**Pneumatic stopper cylinder with roller, for pallet conveyors**

**Who needs it and why**
Builders of assembly lines must halt single pallets at work stations without shaking the goods, then let them go on command. The product is an upright air cylinder with rollers at its head. It stands under the conveyor.

**Stopping**
- Pallets of 40 to 400 kg at 15 m/min. The conveyor keeps driving, with friction 0.1.
- At most 2,000 N on a 400 kg pallet while it brakes.
- Every pallet, light or heavy, ends in the same position.
- Once stopped: holds a static push of 5,000 N.
- Life: 2 million stops.

**Release**
- Stroke 30 mm; at least 5 mm clear under the pallet when lowered.
- At least 500 N of lowering force at 6 bar.
- May rise again under a passing pallet without lifting it.
- Loss of air must stop pallets.

**Interfaces**
- Pallet underside 123 to 127 mm above the mounting face; flat front edge, 20 mm high.
- Four M10 bolts on a 90 mm square.
- Two G1/8 ports 17 mm apart, between two M4 holes 36 mm apart for a valve; 8 mm air tube.
- Air from a 3/2 valve, 6 bar, at most 10 bar.
- 24 V signal "stop is up", three-pin M8 plug.
- Provision for a later lock of the stopped position and an M8 x 1 pallet sensor.

**Limits**
- Fixed body: 130 x 130 mm in plan, 120 mm below the mounting face. Air fittings may stand out 30 mm more.
- Mass: at most 4 kg.
- 5 to 60 °C, factory dust.

**Volume**
- 1,500 a year.

---

## What one pallet does to the stop

At 15 m/min (0.25 m/s), 400 kg carries 12.5 J. The conveyor adds 0.1 x 400 x 9.81 = 392 N over the braking travel. To stay under 2,000 N at the peak I want a mean near 1,250 N, so about 15 mm of travel: (12.5 + 392 x 0.0147) J / 14.7 mm = 1,242 N.

The second case is the static 5,000 N, high above the mounting face, with the rod up. It sizes the metal.

## Choices at the brief's limits

| Choice | Taken | Alternative | Why it loses |
|---|---|---|---|
| Braking | Lever on an oil damper, 14.7 mm | Rigid head with 3 mm of rubber | 13.7 J / 3 mm = 4.6 kN mean |
| Raising | Spring up, air down | Air both ways | Loss of air wouldn't raise the stop |
| Bore, with a 40 mm rod | 63 mm | 50 mm | 424 N at 6 bar, less 185 N of spring: 239 N |
| Rod, with a 26 mm bore for the damper | 40 mm | 32 mm | An M28 head thread with a 0.8 mm relief leaves 0.2 mm of wall |
| Damper setting | Length of an oil groove | Needle valve | It can be shut, and then a light pallet never gets home |

## A lever that brakes, stands and folds

The pivot sits 90 mm above the mounting face and 29 mm ahead of the rod's axis. Pressed home, the roller axle is 44 mm above the pivot and 6 mm ahead. At rest the lever leans 20 degrees toward the pallet, which gives the 14.7 mm. The axle is then 129 mm above the mounting face, and 134 mm when home: on the pallet's edge at both ends.

Behind the pivot, a tail with a heel of radius 12 presses a 12 mm thrust pin down 10.2 mm. The contact stays within 1.5 mm of the pin's axis. At home the tail lands on a steel wheel that sits on the rod's end, so the static push bypasses the oil and the end position is fixed.

The lever also folds 70 degrees forward from rest. If the rod rises under a pallet, the rollers meet its underside and the lever gives way. At 123 mm the tail's tip is at about 117 mm, clear of the pallet. A torsion spring then sets the lever up again.

## Damper inside the rod

The rod's bore holds the damper as a cartridge, changed from above. A 14 mm plunger (154 mm2) pushes oil through three 1 mm orifices. It shuts the first after 4.3 mm and the second after 7.3 mm. From each orifice the oil runs along a ring groove, 0.5 x 0.24 mm, to a channel in the housing. Turning the wheel moves the channel's middle from 20 to 180 degrees away from the orifices, which lengthens the way.

I estimate a peak of 140 bar and 1.6 kN at the rollers for 400 kg. The thrust pin then carries 14 N/mm2 x 154 mm2 = 2.2 kN, which is 1.5 kN at the rollers before friction. The return spring gives 22 N at home, or 22 x 30.4 / 44 = 15 N at the rollers. With drag it stays below the 39 N with which the conveyor pushes a 40 kg pallet.

## Lift force and tipping

- **Down:** 1,861 mm2 x 0.6 N/mm2 = 1,116 N, less 185 N of spring, leaves 931 N.
- **Up:** the spring gives 3.1 N/mm x 29.5 mm = 91 N at the top. About 17 N of that carries the moving parts; the rest overcomes seal drag.
- **Side load:** the axle is 135 mm above the middle of the rod bush, and the piston's wear band is 43 mm below it. 5,000 N gives 15.7 kN at the band (26 N/mm2) and 20.7 kN at the bush (17 N/mm2).
- **Rod:** 370 N m at the head's relief, 34.4 mm outside and 26 inside, gives 137 N/mm2.
- **Piston:** its 28.4 mm neck sees up to 196 N/mm2, if it takes all the bending. 6061-T6 yields from about 240 and the clamping comes on top, so this joint must be worked out before release.
- **Pivot:** the tail's reaction is up to 5,000 x 44 / 30.4 = 7.2 kN, which makes 8.8 kN on the 10 mm pin.

A 10 mm guide rod in a fork keeps the head from turning. It fits any of four holes, so the head can face any side.

## Pieces and how they are made

| Piece | Material | Process and what it asks |
|---|---|---|
| Barrel | 6063-T6 | Extruded: constant section with slots, rib and ducts; bored, anodised |
| Flange | 6061-T6 | Milled from plate; spigot, bush seat and seal groove in one set-up |
| Bottom cap, piston | 6061-T6 | Turned |
| Piston rod | Stainless 420 | Turned, quenched and tempered to 34 HRC, ground, polished |
| Clevis, lever | 42CrMo4 | Investment cast: rounded edges, hollows open to a slide; then machined |
| Guide rod, pins, plunger | Stainless 420 | Turned, hardened, ground |
| Setting wheel | C45 | Turned, knurled (not in the model yet), nickel-plated |
| Damper housing | 11SMnPb30 | Turned; oil channel milled |
| Pressure tube | 42CrMo4 | Turned, drilled, ground |
| Damper gland | Brass C360 | Turned |
| Rollers | Stainless 420 | Turned, hardened, ground; wrapped bushes pressed in |
| Springs | Spring steel | Coiled or bent; lift spring shot-peened |
| End pads, accumulator | Nitrile, closed-cell foam | Die-cut; sawn from tube |

A clevis milled from solid would start as 45 x 82 x 57 mm, or 1.65 kg of steel, most of it chips. At 1,500 a year a wax die serves better.

Bought: seals, O-rings, wear band, magnet ring, wrapped bushes, circlips, washers, screws, port plugs, dowel and spring pin, balls, elbow, silencer and piston switch with its plug and label holder.

## Air and signal

The left port feeds the chamber above the piston through a duct in the barrel's rib. The right port lets the lower chamber breathe through a silencer. Grooves in the spigot's face and under the piston carry air past the end pads. The switch clamps in a barrel slot, and its lead runs down that slot to the M8 plug.

## Assembly and service

1. Close the barrel's cross drillings with balls, plug the lower ports, fit the cap and its circlip.
2. Drop in the spring, then the piston, already screwed to the rod at 200 N m.
3. Hold the flange down against the spring and fit four M8 screws.
4. Screw on the clevis to 280 N m with a castle key in the rod's top slots; fit the guide rod.
5. Drop in the filled damper and secure it with one dog-point screw.
6. Fit the lever, its spring and the pivot pin; then fittings and switch.

To change the damper, take out the lever and that one screw.

## Check against the brief

| Target | Verdict |
|---|---|
| 40 to 400 kg, at most 2,000 N | To be tested; 1.6 kN estimated with the right setting. The jolt to 40 kg at the 400 kg setting is still to be worked out |
| Same end position | Met by the metal stop; 40 kg to be tested |
| 5,000 N static | To be tested; the rollers' contact pressure is half of what they bear (below) |
| 2 million stops | To be tested |
| 30 mm stroke, 5 mm clear | Met: top at 114 mm, 9 mm clear |
| 500 N down | Met: a full pallet's push leaves 1,025 - 285 = 740 N at the top, before seal drag |
| Rises under a pallet | Met: the lever folds, and its spring lifts with about 3 N against a 40 kg pallet's 392 N |
| Loss of air stops pallets | To be tested: the spring raises the rod, but only 74 N is left for seal drag at the top; the seals' makers must first give theirs |
| Air, bolt and plug interfaces | Met: ports 17 mm and M4 holes 36 mm apart, bolts on 90 mm, 8 mm elbow, M8 plug; 10 bar puts 10 N/mm2 in the barrel's 3.2 mm wall. The signal reports a raised rod, even while the lever is folded: ask the buyer if that will do |
| Pallet underside 123 to 127 mm | Met: rollers touch its edge at 129 to 134 mm, at least 2 mm above the underside |
| Later lock and sensor | Lock provision met: with the lever home, the tracks' detents and the ears' holes both stand 16 mm straight above the pivot. At the track's lower end, 80 degrees away, a detent would hold the lever folded. Sensor to be tested: hole and nose provided |
| Body size | Met: 114 x 114 of 130 x 130 mm, 107 of 120 mm below; elbow 22 of 30 mm proud |
| 4 kg | Met by estimate: 3.5 kg, to be weighed |
| 5 to 60 °C | To be tested; the setting must follow the oil, or it brakes too hard in the cold (below). Dust: rod and thrust pin have wipers; the open pivot and roller bushes need a trial |

Trade-offs still open:

- **Rollers:** Acetal would spare the pallets, but 2,500 N on 8 mm of it gives a line pressure near 180 N/mm2, so flats are likely at full static load. The rollers are therefore hardened steel, on plain bushes. Against a steel edge their pressure is the root of 2,500 x 115,000 / (3.14 x 10 x 8), or 1,070 N/mm2. At 50 HRC the steel yields at about 1,300 N/mm2, and in a line contact only at 1.67 x 1,300 = 2,170 N/mm2. The bushes carry 2,500 / (8 x 8) = 39 N/mm2. Pallet edges of plain steel or aluminium will be marked at full static load. Plain steel will be marked by braking 400 kg too: 1.6 kN gives 1,070 x the root of 1.6 / 5, or 605 N/mm2, and steel of 235 N/mm2 yields in a line contact from 1.67 x 235 = 392 N/mm2. How far has to be tested, and so has the first knock, which steel cushions less. Unless the buyer allows marks, the pallets need hardened edges.
- **Release under load:** with friction 0.1 in the guides, each newton of push costs 0.73 N at the top, where 1,116 - 91 = 1,025 N pulls down. That lowers the rod against a push of about 1.4 kN, not 5,000 N. Three full pallets make 1.2 kN; for a longer queue the bore must grow. At 2 bar only 281 N pulls there, against 285 N of friction from a full pallet.
- **Cold oil:** at the hardest setting and 5 °C I estimate 355 bar and 4.1 kN at the rollers. The wheel must be reset when the temperature changes much, which the buyer hasn't agreed to. The hard stop must also move in: 400 kg needs only 90 degrees, even at 60 °C. At room temperature the hardest setting gives an estimated 235 bar, so at 5 °C the oil is about 355 / 235 = 1.5 times as thick. For 400 kg the middle of the 48-degree channel normally stands at 60 degrees, which leaves the oil 60 - 24 = 36 degrees of groove. In the cold it needs 36 / 1.5 = 24 degrees: turned back to 48, the wheel keeps the peak near 1.6 kN.
- **Lift spring:** it works up to 750 N/mm2 in the room it has and depends on shot-peening. Its fatigue between 370 and 750 N/mm2 is yet to be calculated.
- **Off-centre push:** the 5,000 N counts on both rollers together; the guide rod only keeps the head in line. On one roller it would twist the head with 5,000 N x 17.8 mm = 89 N m, for which the guide rod has yet to be sized.

design.py (build123d, millimetres) builds the pieces and their assembly, and ends with product, the parts list, where each made piece names the folder of its shop programs. Part 1 of 2:

FILE: design.py
"""Pneumatic pallet stopper, bore 63, stroke 30, with a damped roller lever. Rod raised, lever at rest."""
import math

from build123d import *


# Names that end in _Z are heights over the barrel's lower end; others count from the piece's own origin.
# A turned outline is a list of (diameter, height[, chamfer]); a groove is (diameter, lower flank, width).

# ---- Standard threads and fits
PORT_D, PORT_PITCH, PORT_CORE = 9.728, 0.907, 8.8  # G1/8, ISO 228
M8, M8_PITCH, M8_CORE = 8, 1.25, 6.8
M4, M4_PITCH, M4_CORE = 4, 0.7, 3.3
FINE_PITCH = 1  # of all fine metric threads
RELIEF_W, RELIEF_DEEP = 2, 0.8  # thread relief
EDGE, LEAD_IN, ROOT_R = 0.3, 0.5, 0.4  # broken edge, lead-in chamfer, fillet at a hardened shoulder
CAST_R, CAST_FILLET, CAST_CORNER = 1, 0.8, 1.2  # investment castings: edges, inside corners, least corner of an outline
AIR_GROOVES, AIR_GROOVE_W, AIR_GROOVE_DEEP = 4, 4, 1.2  # let the air past each end pad to the whole piston
BIG_CORD, BIG_GROOVE_W, BIG_GROOVE_DEEP = 2.5, 3.3, 2  # O-rings of 2.5 cord and their grooves
CORD, GROOVE_W, GROOVE_DEEP = 1.5, 2.1, 1.2  # O-rings of 1.5 cord and their grooves

# ---- Barrel
BORE, STROKE = 63, 30
BARREL, BARREL_L = 75, 107
BARREL_FACE, BARREL_FLAT, BARREL_R = 67.5, 42, 1  # front face, flat of each faceted side, corner radius
RIB_H, RIB_TOP, RIB_ROOT = 7, 26.5, 32.5
SLOT_AT, SLOT_MOUTH, SLOT_W, SLOT_DEEP, SLOT_LIP, SLOT_R = 15.5, 5.3, 6.5, 5, 1.5, 0.4  # type 8 switch slot
TIE_SQUARE, TIE_L, TIE_THREAD = 56.5, 30, 17  # M8 body screws
PORT_SPACING = 17
PASSAGE_D, PASSAGE_Y = 5, -37.7  # air passages along the rib
CROSS_HOLES = [(-PORT_SPACING / 2, 84), (PORT_SPACING / 2, 25.5)]  # x, z: into the upper and the lower chamber
CROSS_D, CROSS_DEEP = 3, 17
PLUG_BALL, PLUG_BALL_SEAT, PLUG_BALL_DEEP = 3.5, 3.45, 3.2
LOW_PORT_THREAD, LOW_PORT_DRILL, PORT_PLUG_L = 8, 9.5, 6  # they end below the circlip's groove
CAP_BORE, CAP_BORE_L = 64, 23.2
BORE_CLIP_GROOVE = (67, 11, 2.15)  # DIN 472 64 x 2
RAMP_D, RAMP_ANGLE = 65.4, 30  # leads the cap's O-ring out of the circlip's groove, on its unloaded flank
RAMP_Z, RAMP_L = BORE_CLIP_GROOVE[1] + BORE_CLIP_GROOVE[2], (RAMP_D - CAP_BORE) / 2 / math.tan(math.radians(RAMP_ANGLE))

# ---- Flange
FLANGE, FLANGE_T = 114, 25
FLANGE_FACE, FLANGE_FLAT, FLANGE_R = 109.5, 60, 1.5
FLANGE_TOP_Z = BARREL_L + FLANGE_T
MOUNT_SQUARE, MOUNT_D, MOUNT_SINK_D, MOUNT_SINK = 90, 11, 18, 6  # for M10 socket screws, ISO 4762
TIE_CLEAR, TIE_SINK_D, TIE_SINK = 9, 14, 8.5
SPIGOT_D, SPIGOT_L = 62.95, 21
SPIGOT_GROOVE = (BORE - 2 * BIG_GROOVE_DEEP, -14, BIG_GROOVE_W)
PORT_H, PORT_THREAD, PORT_DRILL = FLANGE_T / 2, 8, 11
PORT_REACH = FLANGE / 2 + PASSAGE_Y + PASSAGE_D / 2
VALVE_HOLE_SPACING, VALVE_THREAD, VALVE_DRILL, VALVE_SINK_D = 36, 7, 10, 4.6
PASSAGE_SEAL_D, PASSAGE_SEAL_DEEP = 9, 1.15
ROD_D = 40
BUSH_OD, BUSH_L, BUSH_TOP = 44, 30, 14  # wrapped bush, ISO 3547
ROD_CLEAR, WIPER_D = 41, 44
ROD_SEAL_GROOVE = (48, 16, 6.5)
GUIDE_Y, GUIDE_D, GUIDE_SEAT = 34, 10, 12  # guide rod, in any of four places; the seat takes its bending
GUIDE_STUD, GUIDE_THREAD, GUIDE_DRILL = 8.5, 22, 23.5  # M8 x 1

# ---- Bottom cap, pads, piston and lift spring
PAD_ID, PAD_OD, PAD_T, PAD_STRETCH = 47, 56, 3, 1.6
LIP_H, LIP_NECK_D, LIP_NECK, SPRING_ROOM = 1.5, 46, 1, 44  # the neck leaves a barb that keeps the pad on
BORE_CLIP_T = 2
CAP_Z, CAP_D, CAP_H, CAP_FLOOR = BORE_CLIP_GROOVE[1] + BORE_CLIP_T, 63.9, 10, 3.5
CAP_OUTSIDE = [(CAP_D, 0, EDGE), (CAP_D, CAP_H, EDGE), (PAD_ID, CAP_H), (PAD_ID, CAP_H + LIP_H, EDGE)]
CAP_INSIDE = [(SPRING_ROOM, CAP_FLOOR), (SPRING_ROOM, CAP_H + LIP_H, LEAD_IN)]
CAP_GROOVE, CAP_NECK = (CAP_BORE - 2 * BIG_GROOVE_DEEP, 4.5, BIG_GROOVE_W), (LIP_NECK_D, CAP_H, LIP_NECK)
PISTON_Z = CAP_Z + CAP_H + PAD_T + STROKE
PISTON_D, PISTON_H, PISTON_RECESS = 62.4, BARREL_L - SPIGOT_L - PAD_T - PISTON_Z, 18
PILOT_D, PILOT_L, PISTON_THREAD_D, PISTON_STUD = 31, 4.5, 30, 15.5
PISTON_SEAT = PISTON_H + LIP_H
PISTON_L, PILOT_TURNED = PISTON_SEAT + PISTON_STUD, PILOT_D - 0.04
PISTON_OUTSIDE = [(PISTON_D, 0, LEAD_IN), (PISTON_D, PISTON_H, LEAD_IN), (PAD_ID, PISTON_H), (PAD_ID, PISTON_SEAT, EDGE),
                  (PILOT_TURNED, PISTON_SEAT), (PILOT_TURNED, PISTON_SEAT + PILOT_L, EDGE),
                  (PISTON_THREAD_D, PISTON_SEAT + PILOT_L), (PISTON_THREAD_D, PISTON_L, RELIEF_DEEP)]
PISTON_INSIDE = [(SPRING_ROOM, 0, LEAD_IN), (SPRING_ROOM, PISTON_RECESS)]
BAND_GROOVE, PISTON_SEAL_GROOVE, MAGNET_GROOVE = (60, 2, 9.9), (53, 13.5, 4.5), (55, 20, 5.1)
PILOT_GROOVE, PISTON_NECK = (PILOT_D - 2 * GROOVE_DEEP, PISTON_SEAT + 1.2, GROOVE_W), (LIP_NECK_D, PISTON_H, LIP_NECK)
PISTON_RELIEF = (PISTON_THREAD_D - 2 * RELIEF_DEEP, PISTON_SEAT + PILOT_L, RELIEF_W)
SPANNER_HOLES, SPANNER_D, SPANNER_DEEP, SPANNER_AT = 4, 8, 7, 10  # for a pin key: 200 N m
LIFT_WIRE, LIFT_SPRING_OD, LIFT_COILS, LIFT_FREE = 3, 42, 4.5, 87  # 3.1 N/mm: 90 N raised, 185 N lowered; shot-peened, for millions of strokes
LIFT_FITTED = PISTON_Z + PISTON_RECESS - CAP_Z - CAP_FLOOR

# ---- Rod
ROD_Z, CLEVIS_Z, ROD_TOP_Z = PISTON_Z + PISTON_SEAT, 163.5, 179
HEAD_PILOT = 2.5  # the rod's full diameter enters the collar
ROD_L, ROD_SHOULDER = ROD_TOP_Z - ROD_Z, CLEVIS_Z + HEAD_PILOT - ROD_Z
ROD_GROUND = ROD_D - 0.04  # f7
ROD_BORE, HEAD_THREAD_D, ROD_PILOT_L, ROD_THREAD, ROD_CORE_L = 26, 36, 5, 17, 19
ROD_CORE = PISTON_THREAD_D - FINE_PITCH
ROD_OUTSIDE = [(ROD_GROUND, 0, LEAD_IN), (ROD_GROUND, ROD_SHOULDER, LEAD_IN), (HEAD_THREAD_D, ROD_SHOULDER), (HEAD_THREAD_D, ROD_L, RELIEF_DEEP)]
ROD_INSIDE = [(PILOT_D, 0, 0.8), (PILOT_D, ROD_PILOT_L), (PISTON_THREAD_D, ROD_PILOT_L), (PISTON_THREAD_D, ROD_THREAD), (ROD_CORE, ROD_THREAD),
              (ROD_CORE, ROD_CORE_L), (ROD_BORE, ROD_CORE_L), (ROD_BORE, ROD_L, LEAD_IN)]
ROD_RELIEF = (HEAD_THREAD_D - 2 * RELIEF_DEEP, ROD_SHOULDER, RELIEF_W)  # fully rounded, against fatigue
KEY_SLOTS, KEY_SLOT_W, KEY_SLOT_DEEP = 4, 6, 3  # a castle key holds the rod here while piston and clevis are tightened

# ---- Clevis
CLEVIS_W, COLLAR_H, PLATE_TOP, PLATE_FRONT = 45, 6, ROD_TOP_Z - CLEVIS_Z, -26
BLOCK_UNDER, BLOCK_FRONT, BLOCK_BACK, EAR_FOOT_R = 8.5, -43, -19, 2.5
NOTCH_W, NOTCH_FLOOR = 25.6, 19.5
PIVOT_Y, PIVOT_H, PIVOT_D = -29, 33.5, 10
PIVOT_Z = CLEVIS_Z + PIVOT_H
EAR_KINK, EAR_BLEND, EAR_R = 36.5, 12, 7.5
LATCH_RADIUS, LATCH_D = 16, 8  # holes for the optional lever lock, and its M4 fixing holes
LATCH_SCREW_SPACING, LATCH_SCREW_H = 11, 22
SIDE_HOLE, SIDE_THREAD, SIDE_DRILL, SPOT_D, SPOT_DEEP = (-17, 12), 7.5, 10, 8, 0.3  # y, z: M4 in each side, for the optional hold-down
SENSOR_HOLE, SENSOR_D = (-7.5, -34.5), 8  # M8 x 1 for the optional lever sensor: a short type, 16 long with its lead to the side, clears the flange
FORK_W, FORK_END, FORK_GAP, FORK_R = 20, 39, 10.1, 3
BOSS_W, BOSS_FRONT, BOSS_BACK, BOSS_TOP, BOSS_R, INDEX_R = 10, 18.5, 27.5, 22.5, 2, 0.6  # carries the damper's locking screw and the index of its scale
LOCK_H, LOCK_L, DOG_D, DOG_L = 18.5, 10, 2.5, 2  # M4 set screw with dog point, ISO 4028, square to the wheel

# ---- Lever, drawn upright as it stands when pressed home; origin on the pivot
LEVER_SWING, LEVER_FOLD = 20, 70
LEVER_W, POCKET_W, LEVER_GAP, EYE_GAP, EYE_FROM, EYE_TO = 25, 10.5, 11.5, 10.5, 36.5, 38.5
ROLLER_AT, AXLE_D = (-6, 44), 8
LEVER_END_R, HUB_R, LEVER_BLEND = 8, 11, 2.5
LEVER_FRONT = ROLLER_AT[0] - LEVER_END_R
LEVER_CHIN, LEVER_THROAT = 9, (-9.5, 3)
LEVER_NECK, WEB_UNDER, WEB_TOP = (3, 33), 26.5, 30
TAIL_END, TAIL_UNDER, TAIL_T = 39, -9, 4  # folded, the tail stays under pallets that run 123 to 127 over the mounting face
HEEL_AT, HEEL_R, HEEL_RELIEF, WAIST, WAIST_R = 30.4, 12, 25, -5, 10  # the heel bears on the thrust pin along a line, the flat behind it lands on the wheel
HEEL = (HEEL_AT, TAIL_UNDER + HEEL_R)
HEEL_START = (HEEL_AT - HEEL_R * math.sin(math.radians(HEEL_RELIEF)), HEEL[1] - HEEL_R * math.cos(math.radians(HEEL_RELIEF)))
WAIST_END = (HEEL_START[0] - (WAIST - HEEL_START[1]) / math.tan(math.radians(HEEL_RELIEF)), WAIST)
POCKET_STEP, POCKET_BACK, POCKET_TOP = 3, 12, 18
NOSE = [(-11.8, -4.5), (-7, -11.6)]  # on the left cheek, for the lever sensor
TRACK_W, TRACK_DEEP, TRACK_FROM, TRACK_TO, TRACK_R = 6, 0.8, 10, 115, 0.6  # track of the optional lock's pin
DETENT_D, DETENT_DEEP, DETENT_AT = 4, 3, 90  # in line with the ear's hole when the lever is home
LEVER_BUSH_OD, LEVER_BUSH_L = 12, 7  # wrapped bushes, ISO 3547

# ---- Pins and rollers
PIN_L, WASHER_T, END_PLAY = 54, 1, 0.15
ROLLER_D, ROLLER_W, ROLLER_R = 20, 10, 1
ROLLER_BUSH_OD, ROLLER_BUSH_L = 10, 8  # wrapped bushes, ISO 3547
ROLLER_X = LEVER_W / 2 + 0.3
PIVOT_CLIP_X, AXLE_WASHER_X = CLEVIS_W / 2 + 0.6, ROLLER_X + ROLLER_W + END_PLAY
PIVOT_CLIP, AXLE_CLIP = (9.6, 1, 1.1), (7.6, 0.8, 0.9)  # DIN 471: groove diameter, ring, groove width
PIVOT_GROUND, AXLE_GROUND = PIVOT_D - 0.03, AXLE_D - 0.03  # e7
PIVOT_OUTSIDE = [(PIVOT_GROUND, -PIN_L / 2, 0.8), (PIVOT_GROUND, PIN_L / 2, 0.8)]
AXLE_OUTSIDE = [(AXLE_GROUND, -PIN_L / 2, LEAD_IN), (AXLE_GROUND, PIN_L / 2, LEAD_IN)]
PIVOT_GROOVES = [(PIVOT_CLIP[0], z, PIVOT_CLIP[2]) for z in (PIVOT_CLIP_X, -PIVOT_CLIP_X - PIVOT_CLIP[2])]
AXLE_GROOVES = [(AXLE_CLIP[0], z, AXLE_CLIP[2]) for z in (AXLE_WASHER_X + WASHER_T, -AXLE_WASHER_X - WASHER_T - AXLE_CLIP[2])]
ROLLER_INSIDE = [(ROLLER_BUSH_OD, 0, EDGE), (ROLLER_BUSH_OD, ROLLER_W, EDGE)]
GUIDE_Z = FLANGE_TOP_Z - GUIDE_SEAT
GUIDE_L, GUIDE_GROUND, GUIDE_SLOT_W, GUIDE_SLOT_DEEP = CLEVIS_Z + PLATE_TOP + LEAD_IN - GUIDE_Z, GUIDE_D - 0.03, 1.6, 2
GUIDE_OUTSIDE = [(M8, -GUIDE_STUD, RELIEF_DEEP), (M8, 0), (GUIDE_GROUND, 0, EDGE), (GUIDE_GROUND, GUIDE_L, LEAD_IN)]
GUIDE_RELIEF = (M8 - 2 * RELIEF_DEEP, -RELIEF_W, RELIEF_W)

# ---- Torsion spring: its lower leg hooks over the notch's front edge, its upper leg bears on the back of the lever's pocket
TORSION_WIRE, COIL_R, COIL_PITCH, COIL_TURNS, HOOK_R, HOOK_L, TORSION_PRELOAD = 1.2, 6.6, 1.3, 6, 2.4, 5, 50
HOOK_INSET = (HOOK_R - TORSION_WIRE / 2) / math.sqrt(2)
HOOK_CENTRE = (BLOCK_FRONT - PIVOT_Y + HOOK_INSET, NOTCH_FLOOR - PIVOT_H - HOOK_INSET)
LOWER_LEG = math.sqrt(math.hypot(*HOOK_CENTRE) ** 2 - (COIL_R + HOOK_R) ** 2)
LEG_SLOPE = math.degrees(math.atan2(-HOOK_CENTRE[1], -HOOK_CENTRE[0]) - math.atan2(COIL_R + HOOK_R, LOWER_LEG))
COIL_ANGLE = 360 * COIL_TURNS + 90 - LEG_SLOPE
COIL_L = COIL_PITCH * COIL_ANGLE / 360
SWING = math.radians(LEVER_SWING)
UPPER_LEG = (POCKET_BACK - (COIL_R + TORSION_WIRE / 2) * math.cos(SWING)) / math.sin(SWING)
HOOK_TIP = (COIL_L / 2, HOOK_CENTRE[0] - HOOK_R, HOOK_CENTRE[1] - HOOK_L)
UPPER_TIP = (-COIL_L / 2, COIL_R, UPPER_LEG)

# ---- Damper cartridge
# From each orifice of the pressure tube the oil runs along a ring groove to a channel in the housing. Turning the housing
# anticlockwise lengthens that way, and never shuts it. From the soft stop, half a tick suits 40 kg, 1 tick 150 kg and 4 ticks 400 kg (7 at 60 C).
# It takes 18 J a stop: 400 kg at 15 m/min, with 1.6 kN at the rollers and 140 bar; at the hard stop 2.7 kN and 235 bar.
# Its filling of silicone oil, 150 cSt, isn't drawn
SOFT_STOP, SETTING, HARD_STOP = 20, 60, 180  # degrees from the orifices to the channel; set for 400 kg
WHEEL_D, WHEEL_H, WHEEL_THREAD_D, WHEEL_NECK, WHEEL_STUD, KNURL_FROM = 34, PIVOT_Z + TAIL_UNDER - ROD_TOP_Z, 22, 9.5, 18, 5
TICKS, TICK_W, TICK_L, TICK_DEEP = 36, 1, 3, 0.3
HOUSING_D = ROD_BORE - 0.1
THRUST_D, THRUST_COLLAR_D, THRUST_COLLAR_T, COLLAR_ROOM, COLLAR_STOP = 12, 16, 2, 16.5, -5.2
THRUST_BUSH_OD, THRUST_BUSH_L, SCRAPER_D, SCRAPER_T = 14, 10, 16, 3  # wrapped bush, ISO 3547, and wiper ring
SCRAPER_SEAT = WHEEL_H - SCRAPER_T - 0.2
VENT_D, VENT_H = 1.5, -7.5  # the room under the thrust pin breathes here
WHEEL_OUTSIDE = [(WHEEL_THREAD_D, -WHEEL_STUD, RELIEF_DEEP), (WHEEL_THREAD_D, -WHEEL_NECK), (HOUSING_D, -WHEEL_NECK, EDGE), (HOUSING_D, 0),
                 (WHEEL_D, 0, EDGE), (WHEEL_D, WHEEL_H, LEAD_IN)]
WHEEL_INSIDE = [(COLLAR_ROOM, -WHEEL_STUD, LEAD_IN), (COLLAR_ROOM, COLLAR_STOP), (THRUST_BUSH_OD, COLLAR_STOP), (THRUST_BUSH_OD, SCRAPER_SEAT, EDGE),
                (SCRAPER_D, SCRAPER_SEAT), (SCRAPER_D, WHEEL_H, EDGE)]
WHEEL_RELIEF = (WHEEL_THREAD_D - 2 * RELIEF_DEEP, -WHEEL_NECK - RELIEF_W, RELIEF_W)
LOCK_GROOVE = (31, LOCK_H - PLATE_TOP - 1.5, 3)
THRUST_Z = ROD_TOP_Z + COLLAR_STOP - THRUST_COLLAR_T
DAMPER_STROKE = round(HEEL[0] * math.sin(SWING) - HEEL[1] * (1 - math.cos(SWING)), 2)
THRUST_L, THRUST_GROUND = ROD_TOP_Z + WHEEL_H + DAMPER_STROKE - THRUST_Z, THRUST_D - 0.03
THRUST_OUTSIDE = [(THRUST_COLLAR_D, 0, EDGE), (THRUST_COLLAR_D, THRUST_COLLAR_T, EDGE), (THRUST_GROUND, THRUST_COLLAR_T), (THRUST_GROUND, THRUST_L, LEAD_IN)]
GLAND_D, GLAND_H, GLAND_NECK_D, GLAND_NECK, PLUNGER_D = 20, 8, 9, 9, 6
GLAND_Z, GLAND_TURNED = ROD_TOP_Z - WHEEL_STUD - GLAND_H, GLAND_D - 0.05
GLAND_GROOVE, GLAND_SEAL_GROOVE, GLAND_WIPER_D = (GLAND_D - 2 * GROOVE_DEEP, 2, GROOVE_W), (10, 3.5, 3.25), 8
SEAT_EDGE = 0.2  # at most, on both edges and in the corner of the gland's seat, which bears the wheel's clamping force
GLAND_OUTSIDE = [(GLAND_NECK_D, -GLAND_NECK, LEAD_IN), (GLAND_NECK_D, 0), (GLAND_TURNED, 0, SEAT_EDGE), (GLAND_TURNED, GLAND_H, EDGE)]
GLAND_INSIDE = [(PLUNGER_D, -GLAND_NECK, EDGE), (PLUNGER_D, GLAND_SEAL_GROOVE[1]), (GLAND_WIPER_D, GLAND_SEAL_GROOVE[1]), (GLAND_WIPER_D, GLAND_H, EDGE)]
FOAM_BORE, FOAM_L = GLAND_NECK_D - 0.4, 8.5  # closed cells, 1.6 cm3: the plunger's rod displaces 0.3 cm3, and oil at 60 C 0.2 more
TUBE_Z, TUBE_D, TUBE_BORE, TUBE_L, TUBE_FLOOR, STEM_D, STEM_L = 107.5, 18, 14, 35.5, 3, 10, 13
HOUSING_FLOOR = 5.5
HOUSING_Z = TUBE_Z - HOUSING_FLOOR
HOUSING_L, HOUSING_SEAT = ROD_TOP_Z - WHEEL_NECK - 0.5 - HOUSING_Z, GLAND_Z - HOUSING_Z
HOUSING_RELIEF = (WHEEL_THREAD_D + 0.4, HOUSING_SEAT + GLAND_H - 1.5, RELIEF_W)
HOUSING_OUTSIDE = [(HOUSING_D, 0, 0.8), (HOUSING_D, HOUSING_L, EDGE)]
HOUSING_INSIDE = [(STEM_D, 0, EDGE), (STEM_D, HOUSING_FLOOR, LEAD_IN), (TUBE_D, HOUSING_FLOOR), (TUBE_D, HOUSING_SEAT, SEAT_EDGE), (GLAND_D, HOUSING_SEAT),
                  (GLAND_D, HOUSING_RELIEF[1], LEAD_IN), (WHEEL_THREAD_D, HOUSING_RELIEF[1]), (WHEEL_THREAD_D, HOUSING_L, EDGE)]
CHANNEL_D, CHANNEL_OFFSET, CHANNEL_FROM = 10, 4.8, 20  # 0.8 deep and 48 degrees wide; its size doesn't set the damping
STOP_PIN_D, STOP_PIN_L, STOP_PIN_AT, STOP_PIN_HOLE, STOP_PIN_SEAT = 2.5, 8, 10, 4.5, 4  # dowel under the housing
STOP_GROOVE_W, STOP_GROOVE_DEEP = 3, 3  # its track in the piston, whose ends are the two stops
STOP_INSET = math.degrees((STOP_GROOVE_W - STOP_PIN_D) / 2 / STOP_PIN_AT)
STOP_GROOVE = (SOFT_STOP + STOP_INSET, HARD_STOP - STOP_INSET)
TUBE_GROUND, STEM_TURNED = TUBE_D - 0.03, STEM_D - 0.05
TUBE_OUTSIDE = [(STEM_TURNED, -STEM_L, LEAD_IN), (STEM_TURNED, 0), (TUBE_GROUND, 0, LEAD_IN), (TUBE_GROUND, TUBE_L, EDGE)]
TUBE_INSIDE = [(TUBE_BORE, TUBE_FLOOR), (TUBE_BORE, TUBE_L, LEAD_IN)]
STEM_GROOVE = (STEM_D - 2 * GROOVE_DEEP, -3.8, GROOVE_W)
STEM_CLIP_GROOVE = (PIVOT_CLIP[0], -HOUSING_FLOOR - 0.1 - PIVOT_CLIP[2], PIVOT_CLIP[2])
STEM_FLAT, STEM_FLAT_L = 3.5, 6  # the stem has one flat, so it enters the piston one way only
SOCKET_L, SOCKET_PLAY, SOCKET_DEEP, SOCKET_R = 12, 0.1, 6.5, 2
SOCKET_SIDES = (-STEM_D / 2 - 2 * SOCKET_PLAY, STEM_FLAT + SOCKET_PLAY)
FILL_WAY, FILL_DRILL, FILL_THREAD, FILL_BALL, FILL_SCREW_L = 2, 8.6, 7.4, 3, 5  # fill and bleed port in the stem, shut by a ball and an M4 screw
FILL_BALL_DEEP = FILL_DRILL + (M4_CORE - FILL_WAY) / 2 * math.tan(math.radians(20)) - math.sqrt(FILL_BALL ** 2 - FILL_WAY ** 2) / 2
ORIFICE_D, ORIFICES = 1, (24, 21, 15.5)  # the plunger covers the first two in turn; the last stays open
THROTTLE_D, THROTTLE_W = 17.5, 0.5
THROTTLES = [(THROTTLE_D, z - THROTTLE_W / 2, THROTTLE_W) for z in ORIFICES]
PLUNGER_Z, PLUNGER_HEAD, PLUNGER_NOSE_D, PLUNGER_NOSE = 135, 6, 10, 5
PLUNGER_L, PLUNGER_HEAD_D, PLUNGER_GROUND = THRUST_Z - PLUNGER_Z, TUBE_BORE - 0.03, PLUNGER_D - 0.04  # the thrust pin only rests on its end
PLUNGER_OUTSIDE = [(PLUNGER_NOSE_D, -PLUNGER_NOSE, LEAD_IN), (PLUNGER_NOSE_D, 0), (PLUNGER_HEAD_D, 0, EDGE), (PLUNGER_HEAD_D, PLUNGER_HEAD, EDGE),
                   (PLUNGER_GROUND, PLUNGER_HEAD), (PLUNGER_GROUND, PLUNGER_L, LEAD_IN)]
VALVE_BALL, VALVE_ROOM, VALVE_ROOM_DEEP, VALVE_WAY, VALVE_WAY_DEEP, VALVE_OUTLET = 3, 3.5, 5.8, 2, 13.5, 7.5  # check valve: open on the way out
VALVE_OUTLET_D, VALVE_PIN_D, VALVE_PIN_L, VALVE_PIN_H = 1.5, 2, 10, -3
RETURN_WIRE, RETURN_OD, RETURN_COILS, RETURN_FREE = 1, 13, 8, 44.5  # 0.74 N/mm: 15 N at rest, 22 N home; with the seals' drag, under 23 N at the rollers
RETURN_FITTED = PLUNGER_Z - TUBE_Z - TUBE_FLOOR

# ---- Fittings and piston switch
FITTING_HEX, FITTING_THREAD, FITTING_BORE = 12, 6, 5.5
ELBOW_SHOULDER_D, ELBOW_SHOULDER = 11.5, 1
ELBOW_HEX_H, ELBOW_STEM_D, ELBOW_AXIS, ELBOW_SOCKET_D, ELBOW_REACH, ELBOW_TUBE, ELBOW_TURN = 4, 10.5, 15, 14.5, 25, 8, 123
ELBOW_BARB = [(7, ELBOW_HEX_H), (7, 6.5), (8.4, 6.5), (7, 9)]  # the body swivels on the stud
COLLAR_BARB = [(10, -4), (11.4, -2), (10, -2), (10, 0.5)]  # holds the release collar
SILENCER_HEX_H, SILENCER_RIM_D, SILENCER_H, SINTER_D, SINTER_T = 4, 11.4, 5, 10, 2
SWITCH_Z, SWITCH_L, SWITCH_W, SWITCH_SCREW_H, SWITCH_SCREW_D = 53, 27, 5, 14, 2.5
LEAD_D, PLUG_D, PLUG_GRIP_L, PLUG_NUT_L, PLUG_THREAD_L, PLUG_CORE = 2.9, 9.6, 26, 6, 6.5, 5.5  # M8 x 1 plug, IEC 61076-2-104
NUT_KNURLS, NUT_KNURL_W, NUT_KNURL_FROM = 24, 0.5, 1.5
TAG_L, TAG_W, TAG_T = 16, 8, 0.8

UP = (Align.CENTER, Align.CENTER, Align.MIN)
DOWN = (Align.CENTER, Align.CENTER, Align.MAX)


def chamfered(points):
    """A turned outline as plain (diameter, height) points: a corner that has a third value is cut at 45 degrees."""
    out = []
    for k, (d, z, *cut) in enumerate(points):
        if not cut:
            out.append((d, z))
            continue
        for other in (points[k - 1], points[(k + 1) % len(points)]):
            run = math.hypot((other[0] - d) / 2, other[1] - z)
            out.append((d + (other[0] - d) * cut[0] / run, z + (other[1] - z) * cut[0] / run))
    return out


def half_section(outside, inside=None):
    """The face that is revolved about Z: between two outlines, or from the axis to one."""
    inside = inside or [(0, outside[0][1]), (0, outside[-1][1])]
    with BuildSketch(Plane.XZ) as sketch:
        with BuildLine():
            Polyline(*[(d / 2, z) for d, z in chamfered(outside + inside[::-1])], close=True)
        make_face()
    return sketch.sketch


def groove_section(groove, from_d):
    """The face of a groove, from its floor out (or in) to the diameter from_d."""
    d, z, width = groove
    return half_section([(from_d, z), (from_d, z + width)], [(d, z), (d, z + width)])


def root_edge(turned, z):
    """The inner circle of a turned shoulder at that height."""
    return turned.edges().filter_by(GeomType.CIRCLE).filter_by_position(Axis.Z, z - 0.01, z + 0.01).sort_by(SortBy.RADIUS)[0]


def drilled(*steps, point=140):
    """The face of a blind hole that runs down from z = 0 in steps of (diameter, depth), and ends in the drill's point."""
    outline, top = [], 0
    for d, deep in steps:
        outline += [(d, -top), (d, -deep)]
        top = deep
    return half_section(outline, [(0, 0), (0, -top - d / 2 / math.tan(math.radians(point / 2)))])


def bored(*steps, point=140):
    """The same hole as a solid, to be placed and subtracted."""
    with BuildPart() as hole:
        revolve(drilled(*steps, point=point), Axis.Z)
    return hole.part


def broken_mouth(d):
    """What a countersink takes off the edge of a hole that runs down from z = 0."""
    with BuildPart() as mouth:
        Cone(d / 2 - EDGE, d / 2 + EDGE, 2 * EDGE, align=DOWN)
    return mouth.part


def rounded_outline(corners):
    """A face on XY from corners (x, y, radius)."""
    with BuildSketch() as sketch:
        with BuildLine():
            Polyline(*[c[:2] for c in corners], close=True)
        make_face()
        for radius in {c[2] for c in corners}:
            fillet([v for v in sketch.vertices() if any(c[2] == radius and math.dist(c[:2], (v.X, v.Y)) < 1e-6 for c in corners)], radius)
    return sketch.sketch


def mirrored(right):
    """The corners of a whole outline from those of its right half."""
    return right + [(-x, y, r) for x, y, r in right[::-1]]


def radial_slots(count, reach, width, deep):
    """Slots that run outward from the axis, from z = 0 up."""
    with BuildPart() as slots:
        with PolarLocations(0, count):
            Box(reach, width, deep, align=(Align.MIN, Align.CENTER, Align.MIN))
    return slots.part


def switch_slot(at):
    """Corners of one slot as (along the face, from the axis), in the direction of rising 'along'."""
    half = [(SLOT_MOUTH / 2, 0), (SLOT_MOUTH / 2, SLOT_LIP), (SLOT_W / 2, SLOT_LIP + SLOT_R), (SLOT_W / 2, SLOT_DEEP)]
    return [(at - u, BARREL / 2 - v) for u, v in half] + [(at + u, BARREL / 2 - v) for u, v in half[::-1]]


BARREL_CORNERS = mirrored([(RIB_TOP / 2, -BARREL / 2 - RIB_H, BARREL_R), (RIB_ROOT / 2, -BARREL / 2, BARREL_R), (BARREL_FACE / 2, -BARREL / 2, BARREL_R),
                           (BARREL / 2, -BARREL_FLAT / 2, BARREL_R), *[(v, u, SLOT_R) for at in (-SLOT_AT, SLOT_AT) for u, v in switch_slot(at)],
                           (BARREL / 2, BARREL_FLAT / 2, BARREL_R), (BARREL_FACE / 2, BARREL / 2, BARREL_R), *[(u, v, SLOT_R) for u, v in switch_slot(SLOT_AT)[::-1]]])
FLANGE_CORNERS = mirrored([(FLANGE_FACE / 2, -FLANGE / 2, FLANGE_R), (FLANGE / 2, -FLANGE_FLAT / 2, FLANGE_R),
                           (FLANGE / 2, FLANGE_FLAT / 2, FLANGE_R), (FLANGE_FACE / 2, FLANGE / 2, FLANGE_R)])
TIES = [(sx * TIE_SQUARE / 2, sy * TIE_SQUARE / 2) for sx, sy in ((1, 1), (-1, 1), (-1, -1), (1, -1))]
MOUNTS = [(sx * MOUNT_SQUARE / 2, sy * MOUNT_SQUARE / 2) for sx, sy in ((1, 1), (-1, 1), (-1, -1), (1, -1))]
GUIDES = [(0, GUIDE_Y), (-GUIDE_Y, 0), (0, -GUIDE_Y), (GUIDE_Y, 0)]
PASSAGES = [(x, PASSAGE_Y) for x, _ in CROSS_HOLES]
VALVE_HOLES = (-VALVE_HOLE_SPACING / 2, VALVE_HOLE_SPACING / 2)
LATCH_SCREWS = (PIVOT_Y - LATCH_SCREW_SPACING / 2, PIVOT_Y + LATCH_SCREW_SPACING / 2)
RIB_FRONT = -BARREL / 2 - RIB_H
FRONT, BACK, UNDER, LEFT, RIGHT = (90, 0, 0), (-90, 0, 0), (180, 0, 0), (0, -90, 0), (0, 90, 0)  # turn a piece's +z that way


def make_barrel():
    with BuildPart() as barrel:
        extrude(rounded_outline(BARREL_CORNERS), BARREL_L)
        revolve(half_section([(CAP_BORE + 2 * LEAD_IN, 0), (CAP_BORE, LEAD_IN), (CAP_BORE, RAMP_Z), (RAMP_D, RAMP_Z), (CAP_BORE, RAMP_Z + RAMP_L),
                              (CAP_BORE, CAP_BORE_L), (BORE, CAP_BORE_L), (BORE, BARREL_L - 1), (BORE + 2, BARREL_L)]), Axis.Z, mode=Mode.SUBTRACT)
        revolve(groove_section(BORE_CLIP_GROOVE, BORE), Axis.Z, mode=Mode.SUBTRACT)
        with Locations(*[(x, y, BARREL_L) for x, y in TIES]):
            CounterBoreHole(M8_CORE / 2, M8 / 2, TIE_THREAD)
        with Locations(*PASSAGES):
            Cylinder(PASSAGE_D / 2, BARREL_L, align=UP, mode=Mode.SUBTRACT)
        with Locations(*[Location((x, y, 0), UNDER) for x, y in PASSAGES]):
            add(bored((PORT_D, LOW_PORT_THREAD), (PORT_CORE, LOW_PORT_DRILL)), mode=Mode.SUBTRACT)
        with Locations(*[Location((x, RIB_FRONT, z), FRONT) for x, z in CROSS_HOLES]):
            add(bored((PLUG_BALL_SEAT, PLUG_BALL_DEEP + 2), (CROSS_D, CROSS_DEEP)), mode=Mode.SUBTRACT)
    return barrel.part


def make_flange():
    with BuildPart() as flange:
        extrude(rounded_outline(FLANGE_CORNERS), FLANGE_T)
        chamfer(flange.edges().group_by(Axis.Z)[0] + flange.edges().group_by(Axis.Z)[-1], EDGE)
        revolve(half_section([(SPIGOT_D, -SPIGOT_L, 1), (SPIGOT_D, 0)]), Axis.Z)
        revolve(groove_section(SPIGOT_GROOVE, BORE), Axis.Z, mode=Mode.SUBTRACT)
        revolve(half_section([(BUSH_OD + 2, -SPIGOT_L), (BUSH_OD, 1 - SPIGOT_L), (BUSH_OD, BUSH_TOP), (ROD_CLEAR, BUSH_TOP), (ROD_CLEAR, ROD_SEAL_GROOVE[1]),
                              (WIPER_D, ROD_SEAL_GROOVE[1]), (WIPER_D, FLANGE_T - LEAD_IN), (WIPER_D + 2 * LEAD_IN, FLANGE_T)]), Axis.Z, mode=Mode.SUBTRACT)
        revolve(groove_section(ROD_SEAL_GROOVE, ROD_D), Axis.Z, mode=Mode.SUBTRACT)
        with Locations((0, 0, -SPIGOT_L)):
            add(radial_slots(AIR_GROOVES, BORE, AIR_GROOVE_W, AIR_GROOVE_DEEP), mode=Mode.SUBTRACT)
        with Locations(*[(x, y, FLANGE_T) for x, y in MOUNTS], *[Location((x, y, 0), UNDER) for x, y in MOUNTS]):
            CounterBoreHole(MOUNT_D / 2, MOUNT_SINK_D / 2, MOUNT_SINK, FLANGE_T)
            add(broken_mouth(MOUNT_SINK_D), mode=Mode.SUBTRACT)
        with Locations(*[(x, y, FLANGE_T) for x, y in TIES]):
            CounterBoreHole(TIE_CLEAR / 2, TIE_SINK_D / 2, TIE_SINK, FLANGE_T)
            add(broken_mouth(TIE_SINK_D), mode=Mode.SUBTRACT)
        with Locations(*[(x, y, FLANGE_T) for x, y in GUIDES]):
            add(bored((GUIDE_D, GUIDE_SEAT), (M8, GUIDE_THREAD), (M8 - FINE_PITCH, GUIDE_DRILL), point=180), mode=Mode.SUBTRACT)
            add(broken_mouth(GUIDE_D), mode=Mode.SUBTRACT)
        with Locations(*[Location((x, y, 0), UNDER) for x, y in PASSAGES]):
            add(bored((PASSAGE_SEAL_D, PASSAGE_SEAL_DEEP), (PASSAGE_D, PORT_H + PASSAGE_D / 2)), mode=Mode.SUBTRACT)
        with Locations(*[Location((x, -FLANGE / 2, PORT_H), FRONT) for x, _ in PASSAGES]):
            add(bored((PORT_D, PORT_THREAD), (PORT_CORE, PORT_DRILL)), mode=Mode.SUBTRACT)
            add(bored((M4, PORT_REACH)), mode=Mode.SUBTRACT)
            add(broken_mouth(PORT_D), mode=Mode.SUBTRACT)
        with Locations(*[Location((x, -FLANGE / 2, PORT_H), FRONT) for x in VALVE_HOLES]):
            add(bored((M4, VALVE_THREAD), (M4_CORE, VALVE_DRILL)), mode=Mode.SUBTRACT)
            Cone(0, VALVE_SINK_D / 2, VALVE_SINK_D / 2, align=DOWN, mode=Mode.SUBTRACT)
    return flange.part


def make_bottom_cap():
    with BuildPart() as cap:
        revolve(half_section(CAP_OUTSIDE, [(0, 0), (0, CAP_FLOOR), *CAP_INSIDE]), Axis.Z)
        for groove in (CAP_GROOVE, CAP_NECK):
            revolve(groove_section(groove, CAP_BORE), Axis.Z, mode=Mode.SUBTRACT)
    return cap.part


def make_end_pad():
    with BuildPart() as pad:
        with BuildSketch():
            Circle(PAD_OD / 2)
            Circle((PAD_ID - PAD_STRETCH) / 2, mode=Mode.SUBTRACT)
        extrude(amount=PAD_T)
    return pad.part


def make_piston():
    with BuildPart() as piston:
        revolve(half_section(PISTON_OUTSIDE, [*PISTON_INSIDE, (0, PISTON_RECESS), (0, PISTON_L)]), Axis.Z)
        for groove in (BAND_GROOVE, PISTON_SEAL_GROOVE, MAGNET_GROOVE, PISTON_NECK, PILOT_GROOVE, PISTON_RELIEF):
            revolve(groove_section(groove, BORE), Axis.Z, mode=Mode.SUBTRACT)
        add(radial_slots(AIR_GROOVES, BORE, AIR_GROOVE_W, AIR_GROOVE_DEEP), mode=Mode.SUBTRACT)
        with BuildSketch(Plane.XY.offset(PISTON_L)):  # holds the pressure tube against turning
            with Locations((0, sum(SOCKET_SIDES) / 2)):
                RectangleRounded(SOCKET_L, SOCKET_SIDES[1] - SOCKET_SIDES[0], SOCKET_R)
        extrude(amount=-SOCKET_DEEP, mode=Mode.SUBTRACT)
        with BuildSketch(Plane.XY.offset(PISTON_L)):
            with BuildLine(mode=Mode.PRIVATE):
                track = CenterArc((0, 0), STOP_PIN_AT, STOP_GROOVE[0], STOP_GROOVE[1] - STOP_GROOVE[0])
            SlotArc(track, STOP_GROOVE_W)
        extrude(amount=-STOP_GROOVE_DEEP, mode=Mode.SUBTRACT)
        with Locations(Location((0, 0, PISTON_RECESS), UNDER)):
            with PolarLocations(SPANNER_AT, SPANNER_HOLES):
                add(bored((SPANNER_D, SPANNER_DEEP)), mode=Mode.SUBTRACT)
    return piston.part


def make_piston_rod():
    with BuildPart() as rod:
        revolve(half_section(ROD_OUTSIDE, ROD_INSIDE), Axis.Z)
        with Locations((0, 0, ROD_SHOULDER + RELIEF_W / 2)):
            Torus((ROD_RELIEF[0] + RELIEF_W) / 2, RELIEF_W / 2, mode=Mode.SUBTRACT)
        with Locations((0, 0, ROD_L - KEY_SLOT_DEEP)):
            add(radial_slots(KEY_SLOTS, ROD_D, KEY_SLOT_W, KEY_SLOT_DEEP), mode=Mode.SUBTRACT)
    return rod.part


def coil_spring(outer, wire, length):
    with BuildPart() as spring:
        with BuildSketch():
            Circle(outer / 2)
            Circle(outer / 2 - wire, mode=Mode.SUBTRACT)
        extrude(amount=length)
    return spring.part


def make_lift_spring():
    return coil_spring(LIFT_SPRING_OD, LIFT_WIRE, LIFT_FITTED)


def make_damper_spring():
    return coil_spring(RETURN_OD, RETURN_WIRE, RETURN_FITTED)


def touch(centre, radius, point, way):
    """The angle at which a straight flank from a point runs into a circle; way is 1 anticlockwise, -1 clockwise."""
    return math.degrees(math.atan2(point[1] - centre[1], point[0] - centre[0]) + way * math.acos(radius / math.dist(centre, point)))


def round_end(centre, radius, right, left):
    """The arc over a centre that straight flanks from two points below it run into."""
    start, end = touch(centre, radius, right, 1), touch(centre, radius, left, -1)
    return CenterArc(centre, radius, start, (end - start) % 360)


def corners_at(sketch, *points):
    return [v for v in sketch.vertices() if any(math.dist(p, (v.X, v.Y)) < 1e-6 for p in points)]


def clevis_side():
    """Ear, block and the plate's front half, seen from the right."""
    back, front = (BLOCK_BACK, PIVOT_H), (BLOCK_FRONT, EAR_KINK)
    chin, step, lip, foot = (BLOCK_FRONT, BLOCK_UNDER), (PLATE_FRONT, BLOCK_UNDER), (PLATE_FRONT, COLLAR_H), (BLOCK_BACK, PLATE_TOP)
    with BuildSketch() as side:
        with BuildLine():
            crown = round_end((PIVOT_Y, PIVOT_H + LATCH_RADIUS), EAR_R, back, front)
            add(crown)
            Polyline(crown @ 1, front, chin, step, lip, (0, COLLAR_H), (0, PLATE_TOP), foot, back, crown @ 0)
        make_face()
        fillet(corners_at(side, back, front), EAR_BLEND)
        fillet(corners_at(side, foot), EAR_FOOT_R)
        fillet(corners_at(side, chin, lip), CAST_CORNER)
        fillet(corners_at(side, step), CAST_FILLET)
    return side.sketch


def clevis_plan(front):
    """The plate with its fork's lug, seen from above, from y = front back."""
    with BuildSketch() as plan:
        Circle(CLEVIS_W / 2)
        Rectangle(CLEVIS_W, -PLATE_FRONT, align=(Align.CENTER, Align.MAX))
        Rectangle(FORK_W, FORK_END, align=(Align.CENTER, Align.MIN))
        fillet(plan.vertices().filter_by(lambda v: v.Y > 1), FORK_R)
        split(bisect_by=Plane.XZ.offset(-front), keep=Keep.BOTTOM)
    return plan.sketch


def clevis_casting():
    """The clevis without its holes, bore and fork."""
    blend = CLEVIS_W + 2 * CAST_R
    with BuildPart() as collar:
        revolve(half_section([(CLEVIS_W, 0, LEAD_IN), (CLEVIS_W, COLLAR_H), (blend, COLLAR_H), (blend, COLLAR_H + CAST_R)]), Axis.Z)
        fillet(root_edge(collar, COLLAR_H), CAST_FILLET)
        extrude(clevis_plan(PLATE_FRONT), PLATE_TOP, mode=Mode.INTERSECT)
    with BuildPart() as lug:
        with BuildSketch(Plane.XY.offset(COLLAR_H)):
            add(clevis_plan(0))
        extrude(amount=PLATE_TOP - COLLAR_H)
        fillet(lug.edges().group_by(Axis.Z)[-1].filter_by(lambda e: e.center().Y > 1), CAST_R)
        with BuildSketch(Plane.XY.offset(PLATE_TOP)):
            with Locations((0, BOSS_FRONT)):
                RectangleRounded(BOSS_W, BOSS_BACK - BOSS_FRONT, BOSS_R, align=(Align.CENTER, Align.MIN))
        extrude(amount=BOSS_TOP - PLATE_TOP)
        fillet(lug.faces().filter_by(Plane.XY).sort_by(Axis.Z)[-2].inner_wires()[0].edges() + lug.edges().group_by(Axis.Z)[-1], CAST_FILLET)
        with Locations(Location((0, BOSS_BACK, BOSS_TOP), FRONT)):
            Cylinder(INDEX_R, BOSS_BACK - BOSS_FRONT, align=UP, mode=Mode.SUBTRACT)
    with BuildPart() as clevis:
        with BuildSketch(Plane.YZ):
            add(clevis_side())
        extrude(amount=CLEVIS_W / 2, both=True)
        fillet([e for side in clevis.faces().filter_by(Plane.YZ) for e in side.edges() if e.center().Y < -1], CAST_R)
        with BuildSketch(Plane.XZ):
            with Locations((0, NOTCH_FLOOR)):
                RectangleRounded(NOTCH_W, 2 * PIVOT_H, CAST_FILLET, align=(Align.CENTER, Align.MIN))
        extrude(amount=-2 * BLOCK_FRONT, mode=Mode.SUBTRACT)
        fillet(clevis.edges(Select.NEW), CAST_R / 2)
        add([lug.part, collar.part])
    return clevis.part

def make_clevis():
    with BuildPart() as clevis:
        add(clevis_casting())
        revolve(half_section([(ROD_D + 2 * LEAD_IN, 0), (ROD_D, LEAD_IN), (ROD_D, HEAD_PILOT), (HEAD_THREAD_D, HEAD_PILOT), (HEAD_THREAD_D, NOTCH_FLOOR)]),
                Axis.Z, mode=Mode.SUBTRACT)
        with BuildSketch():
            with Locations((0, FORK_END)):
                SlotCenterToCenter(2 * (FORK_END - GUIDE_Y + 1), FORK_GAP, rotation=90)
        extrude(amount=BOSS_TOP, mode=Mode.SUBTRACT)
        with Locations(SENSOR_HOLE):
            Cylinder(SENSOR_D / 2, NOTCH_FLOOR, align=UP, mode=Mode.SUBTRACT)
        with BuildSketch(Plane.YZ):
            with Locations((PIVOT_Y, PIVOT_H)):
                Circle(PIVOT_D / 2)
            with Locations((PIVOT_Y, PIVOT_H + LATCH_RADIUS)):
                Circle(LATCH_D / 2)
            with Locations(*[(y, LATCH_SCREW_H) for y in LATCH_SCREWS]):
                Circle(M4 / 2)
        extrude(amount=CLEVIS_W, both=True, mode=Mode.SUBTRACT)
        with Locations(Location((-CLEVIS_W / 2, *SIDE_HOLE), LEFT), Location((CLEVIS_W / 2, *SIDE_HOLE), RIGHT)):
            add(bored((SPOT_D, SPOT_DEEP), (M4, SIDE_THREAD), (M4_CORE, SIDE_DRILL)), mode=Mode.SUBTRACT)
        with Locations(Location((0, FORK_END, LOCK_H), FRONT)):
            Cylinder(M4 / 2, FORK_END, align=UP, mode=Mode.SUBTRACT)
    return clevis.part


def lever_side(nose):
    """One half of the lever, seen from the right."""
    chin, toe, tip = (LEVER_FRONT, LEVER_CHIN), (TAIL_END, TAIL_UNDER), (TAIL_END, TAIL_UNDER + TAIL_T)
    with BuildSketch() as side:
        with BuildLine():
            end = round_end(ROLLER_AT, LEVER_END_R, LEVER_NECK, chin)
            add(end)
            Polyline(end @ 1, chin, LEVER_THROAT, (0, WAIST), WAIST_END, HEEL_START)
            heel = CenterArc(HEEL, HEEL_R, -90 - HEEL_RELIEF, HEEL_RELIEF)
            Polyline(heel @ 1, toe, tip, LEVER_NECK, end @ 0)
        make_face()
        Circle(HUB_R)
        fillet(side.vertices().filter_by(lambda v: abs(math.hypot(v.X, v.Y) - HUB_R) < 0.01) + corners_at(side, chin, tip), LEVER_BLEND)
        fillet(corners_at(side, toe), CAST_CORNER)
        fillet(corners_at(side, LEVER_NECK), LEVER_END_R)
        fillet(corners_at(side, WAIST_END), WAIST_R)
        if nose:
            start, finish = (Vector(HUB_R, 0).rotate(Axis.Z, touch((0, 0), HUB_R, corner, way)) for corner, way in zip(NOSE, (-1, 1)))
            Polygon((0, 0), start, *NOSE, finish, align=None)
            fillet(corners_at(side, *NOSE), LEVER_BLEND)
    return side.sketch


def lever_hollows():
    """The torsion spring's pocket and the gap between the eyes: what one slide of the wax die forms."""
    with BuildPart() as pocket:
        with BuildSketch(Plane.YZ):
            Polygon((2 * LEVER_FRONT, -2 * HUB_R), (POCKET_BACK, -2 * HUB_R), (POCKET_BACK, POCKET_TOP), (POCKET_STEP, WEB_UNDER), (2 * LEVER_FRONT, WEB_UNDER), align=None)
        extrude(amount=POCKET_W / 2, both=True)
        fillet(pocket.edges(), CAST_FILLET)
    gap = mirrored([(LEVER_GAP / 2, WEB_TOP, CAST_FILLET), (LEVER_GAP / 2, EYE_FROM, LEVER_BLEND), (EYE_GAP / 2, EYE_TO, LEVER_BLEND),
                    (EYE_GAP / 2, ROLLER_AT[1] + 2 * LEVER_END_R, CAST_FILLET)])
    with BuildPart() as hollows:
        with BuildSketch(Plane.XZ.offset(-POCKET_BACK)):
            add(rounded_outline(gap))
        extrude(amount=POCKET_BACK - 2 * LEVER_FRONT)
        add(pocket.part)
    return hollows.part


def lock_track():
    """The track and its detent, about a cheek at x = 0."""
    with BuildPart() as track:
        with BuildSketch(Plane.YZ):
            with BuildLine(mode=Mode.PRIVATE):
                middle = CenterArc((0, 0), LATCH_RADIUS, TRACK_FROM, TRACK_TO - TRACK_FROM)
            SlotArc(middle, TRACK_W)
        extrude(amount=TRACK_DEEP, both=True)
        fillet(track.faces().filter_by(Plane.YZ).edges(), TRACK_R)
        with BuildSketch(Plane.YZ):
            with PolarLocations(LATCH_RADIUS, 1, DETENT_AT):
                Circle(DETENT_D / 2)
        extrude(amount=DETENT_DEEP, both=True)
        fillet(track.edges().group_by(Axis.X)[0] + track.edges().group_by(Axis.X)[-1], TRACK_R)
    return track.part


def lever_casting():
    """The lever without its two bores."""
    with BuildPart() as lever:
        for side in (-1, 1):
            with BuildSketch(Plane.YZ):
                add(lever_side(nose=side < 0))
            extrude(amount=side * LEVER_W / 2)
        add(lever_hollows(), mode=Mode.SUBTRACT)
        cheeks = lever.faces().filter_by(Plane.YZ).sort_by(Axis.X)
        fillet(cheeks[0].edges() + cheeks[-1].edges(), CAST_R)
        with Locations((-LEVER_W / 2, 0, 0), (LEVER_W / 2, 0, 0)):
            add(lock_track(), mode=Mode.SUBTRACT)
    return lever.part


def make_lever():
    with BuildPart() as lever:
        add(lever_casting())
        with BuildSketch(Plane.YZ):
            Circle(LEVER_BUSH_OD / 2)
            with Locations(ROLLER_AT):
                Circle(AXLE_D / 2)
        extrude(amount=LEVER_W, both=True, mode=Mode.SUBTRACT)
    return lever.part


def make_pivot_pin():
    with BuildPart() as pin:
        revolve(half_section(PIVOT_OUTSIDE), Axis.Z)
        for groove in PIVOT_GROOVES:
            revolve(groove_section(groove, PIVOT_D), Axis.Z, mode=Mode.SUBTRACT)
    return pin.part


def make_roller_axle():
    with BuildPart() as axle:
        revolve(half_section(AXLE_OUTSIDE), Axis.Z)
        for groove in AXLE_GROOVES:
            revolve(groove_section(groove, AXLE_D), Axis.Z, mode=Mode.SUBTRACT)
    return axle.part


def make_roller():
    with BuildPart() as roller:
        revolve(half_section([(ROLLER_D, 0), (ROLLER_D, ROLLER_W)], ROLLER_INSIDE), Axis.Z)
        fillet(roller.edges().filter_by(GeomType.CIRCLE).group_by(SortBy.RADIUS)[-1], ROLLER_R)
    return roller.part


def make_guide_rod():
    with BuildPart() as rod:
        revolve(half_section(GUIDE_OUTSIDE), Axis.Z)
        revolve(groove_section(GUIDE_RELIEF, GUIDE_D), Axis.Z, mode=Mode.SUBTRACT)
        with Locations((0, 0, GUIDE_L)):
            Box(2 * GUIDE_D, GUIDE_SLOT_W, GUIDE_SLOT_DEEP, align=DOWN, mode=Mode.SUBTRACT)
    return rod.part


def make_torsion_spring():
    slope = math.radians(LEG_SLOPE)
    heading = Vector(0, math.cos(slope), math.sin(slope))
    coil_start = Vector(COIL_L / 2, COIL_R * math.sin(slope), -COIL_R * math.cos(slope))
    with BuildPart() as spring:
        with BuildLine():
            hook = Line(HOOK_TIP, Vector(HOOK_TIP) + (0, 0, HOOK_L))
            bend = TangentArc(hook @ 1, coil_start - heading * LOWER_LEG, tangent=(0, 0, 1))
            Line(bend @ 1, coil_start)
            with BuildLine(mode=Mode.PRIVATE):
                helix = Helix(COIL_PITCH, COIL_L, COIL_R, lefthand=True)
            coil = Plane((COIL_L / 2, 0, 0), x_dir=(0, coil_start.Y, coil_start.Z), z_dir=(-1, 0, 0)) * helix
            points = [coil @ (k / 100) for k in range(101)]
            Spline(*points, tangents=[heading, (0, 0, 1)], tangent_scalars=[1, 1])
            Line(coil @ 1, UPPER_TIP)
        with BuildSketch(Plane(HOOK_TIP, z_dir=(0, 0, 1))):
            Circle(TORSION_WIRE / 2)
        sweep()
    return spring.part


def make_setting_wheel():
    with BuildPart() as wheel:
        revolve(half_section(WHEEL_OUTSIDE, WHEEL_INSIDE), Axis.Z)
        for groove in (WHEEL_RELIEF, LOCK_GROOVE):
            revolve(groove_section(groove, WHEEL_D), Axis.Z, mode=Mode.SUBTRACT)
        with Locations(Location((HOUSING_D / 2, 0, VENT_H), RIGHT)):
            Hole(VENT_D / 2, HOUSING_D / 2)
        with BuildSketch(Plane.XY.offset(WHEEL_H)):
            with PolarLocations(WHEEL_D / 2, TICKS):
                SlotOverall(2 * TICK_L, TICK_W)
        extrude(amount=-TICK_DEEP, mode=Mode.SUBTRACT)
    return wheel.part


def make_thrust_pin():
    with BuildPart() as pin:
        revolve(half_section(THRUST_OUTSIDE), Axis.Z)
        fillet(root_edge(pin, THRUST_COLLAR_T), ROOT_R)
    return pin.part


def make_damper_housing():
    with BuildPart() as housing:
        revolve(half_section(HOUSING_OUTSIDE, HOUSING_INSIDE), Axis.Z)
        revolve(groove_section(HOUSING_RELIEF, GLAND_D), Axis.Z, mode=Mode.SUBTRACT)
        with Locations((CHANNEL_OFFSET, 0, CHANNEL_FROM)):
            Cylinder(CHANNEL_D / 2, HOUSING_L, align=UP, mode=Mode.SUBTRACT)
        with Locations(Location((STOP_PIN_AT, 0, 0), UNDER)):
            add(bored((STOP_PIN_D, STOP_PIN_HOLE)), mode=Mode.SUBTRACT)
    return housing.part


def make_pressure_tube():
    with BuildPart() as tube:
        revolve(half_section(TUBE_OUTSIDE, [(0, -STEM_L), (0, TUBE_FLOOR), *TUBE_INSIDE]), Axis.Z)
        for groove in (STEM_GROOVE, STEM_CLIP_GROOVE):
            revolve(groove_section(groove, STEM_D), Axis.Z, mode=Mode.SUBTRACT)
        for groove in THROTTLES:
            revolve(groove_section(groove, TUBE_D), Axis.Z, mode=Mode.SUBTRACT)
        with Locations((0, STEM_FLAT, -STEM_L)):
            Box(STEM_D, STEM_D, STEM_FLAT_L, align=(Align.CENTER, Align.MIN, Align.MIN), mode=Mode.SUBTRACT)
        with Locations(Location((0, 0, -STEM_L), UNDER)):  # the tap drill's cone is the ball's seat
            add(bored((M4, FILL_THREAD), (M4_CORE, FILL_DRILL)), mode=Mode.SUBTRACT)
            Hole(FILL_WAY / 2)
        with Locations(*[Location((TUBE_D / 2, 0, z), RIGHT) for z in ORIFICES]):
            Hole(ORIFICE_D / 2, TUBE_D / 4)
    return tube.part


def make_damper_plunger():
    with BuildPart() as plunger:
        revolve(half_section(PLUNGER_OUTSIDE), Axis.Z)
        fillet([root_edge(plunger, z) for z in (0, PLUNGER_HEAD)], ROOT_R)
        with Locations(Location((0, 0, -PLUNGER_NOSE), UNDER)):  # the larger drill's cone is the ball's seat
            add(bored((VALVE_ROOM, VALVE_ROOM_DEEP)), mode=Mode.SUBTRACT)
            add(bored((VALVE_WAY, VALVE_WAY_DEEP)), mode=Mode.SUBTRACT)
        with BuildSketch(Plane.YZ):
            with Locations((0, VALVE_OUTLET)):
                Circle(VALVE_OUTLET_D / 2)
            with Locations((0, VALVE_PIN_H)):
                Circle(VALVE_PIN_D / 2)
        extrude(amount=TUBE_BORE, both=True, mode=Mode.SUBTRACT)
    return plunger.part


def make_damper_gland():
    with BuildPart() as gland:
        revolve(half_section(GLAND_OUTSIDE, GLAND_INSIDE), Axis.Z)
        revolve(groove_section(GLAND_GROOVE, GLAND_D), Axis.Z, mode=Mode.SUBTRACT)
        revolve(groove_section(GLAND_SEAL_GROOVE, PLUNGER_D), Axis.Z, mode=Mode.SUBTRACT)
    return gland.part


def make_foam_accumulator():
    with BuildPart() as foam:
        with BuildSketch():
            Circle(TUBE_D / 2)
            Circle(FOAM_BORE / 2, mode=Mode.SUBTRACT)
        extrude(amount=FOAM_L)
    return foam.part


# ---- Bought parts
def make_o_ring(bore, cord):
    with BuildPart() as ring:
        Torus((bore + cord) / 2, cord / 2)
    return ring.part


def make_ball(d):
    with BuildPart() as ball:
        Sphere(d / 2)
    return ball.part


def make_washer(d, outer):
    with BuildPart() as washer:
        with BuildSketch():
            Circle(outer / 2)
            Circle(d / 2 + 0.03, mode=Mode.SUBTRACT)
        extrude(amount=WASHER_T)
    return washer.part


def make_wrapped_bush(d, outer, length):
    with BuildPart() as bush:
        edge = (outer - d) / 10
        revolve(half_section([(outer, 0, edge), (outer, length, edge)], [(d, 0, edge), (d, length, edge)]), Axis.Z)
        with Locations((outer / 2, 0, 0)):  # the joint, away from the load; in the rollers it turns past it
            Box(outer, 0.2, length, align=UP, mode=Mode.SUBTRACT)
    return bush.part
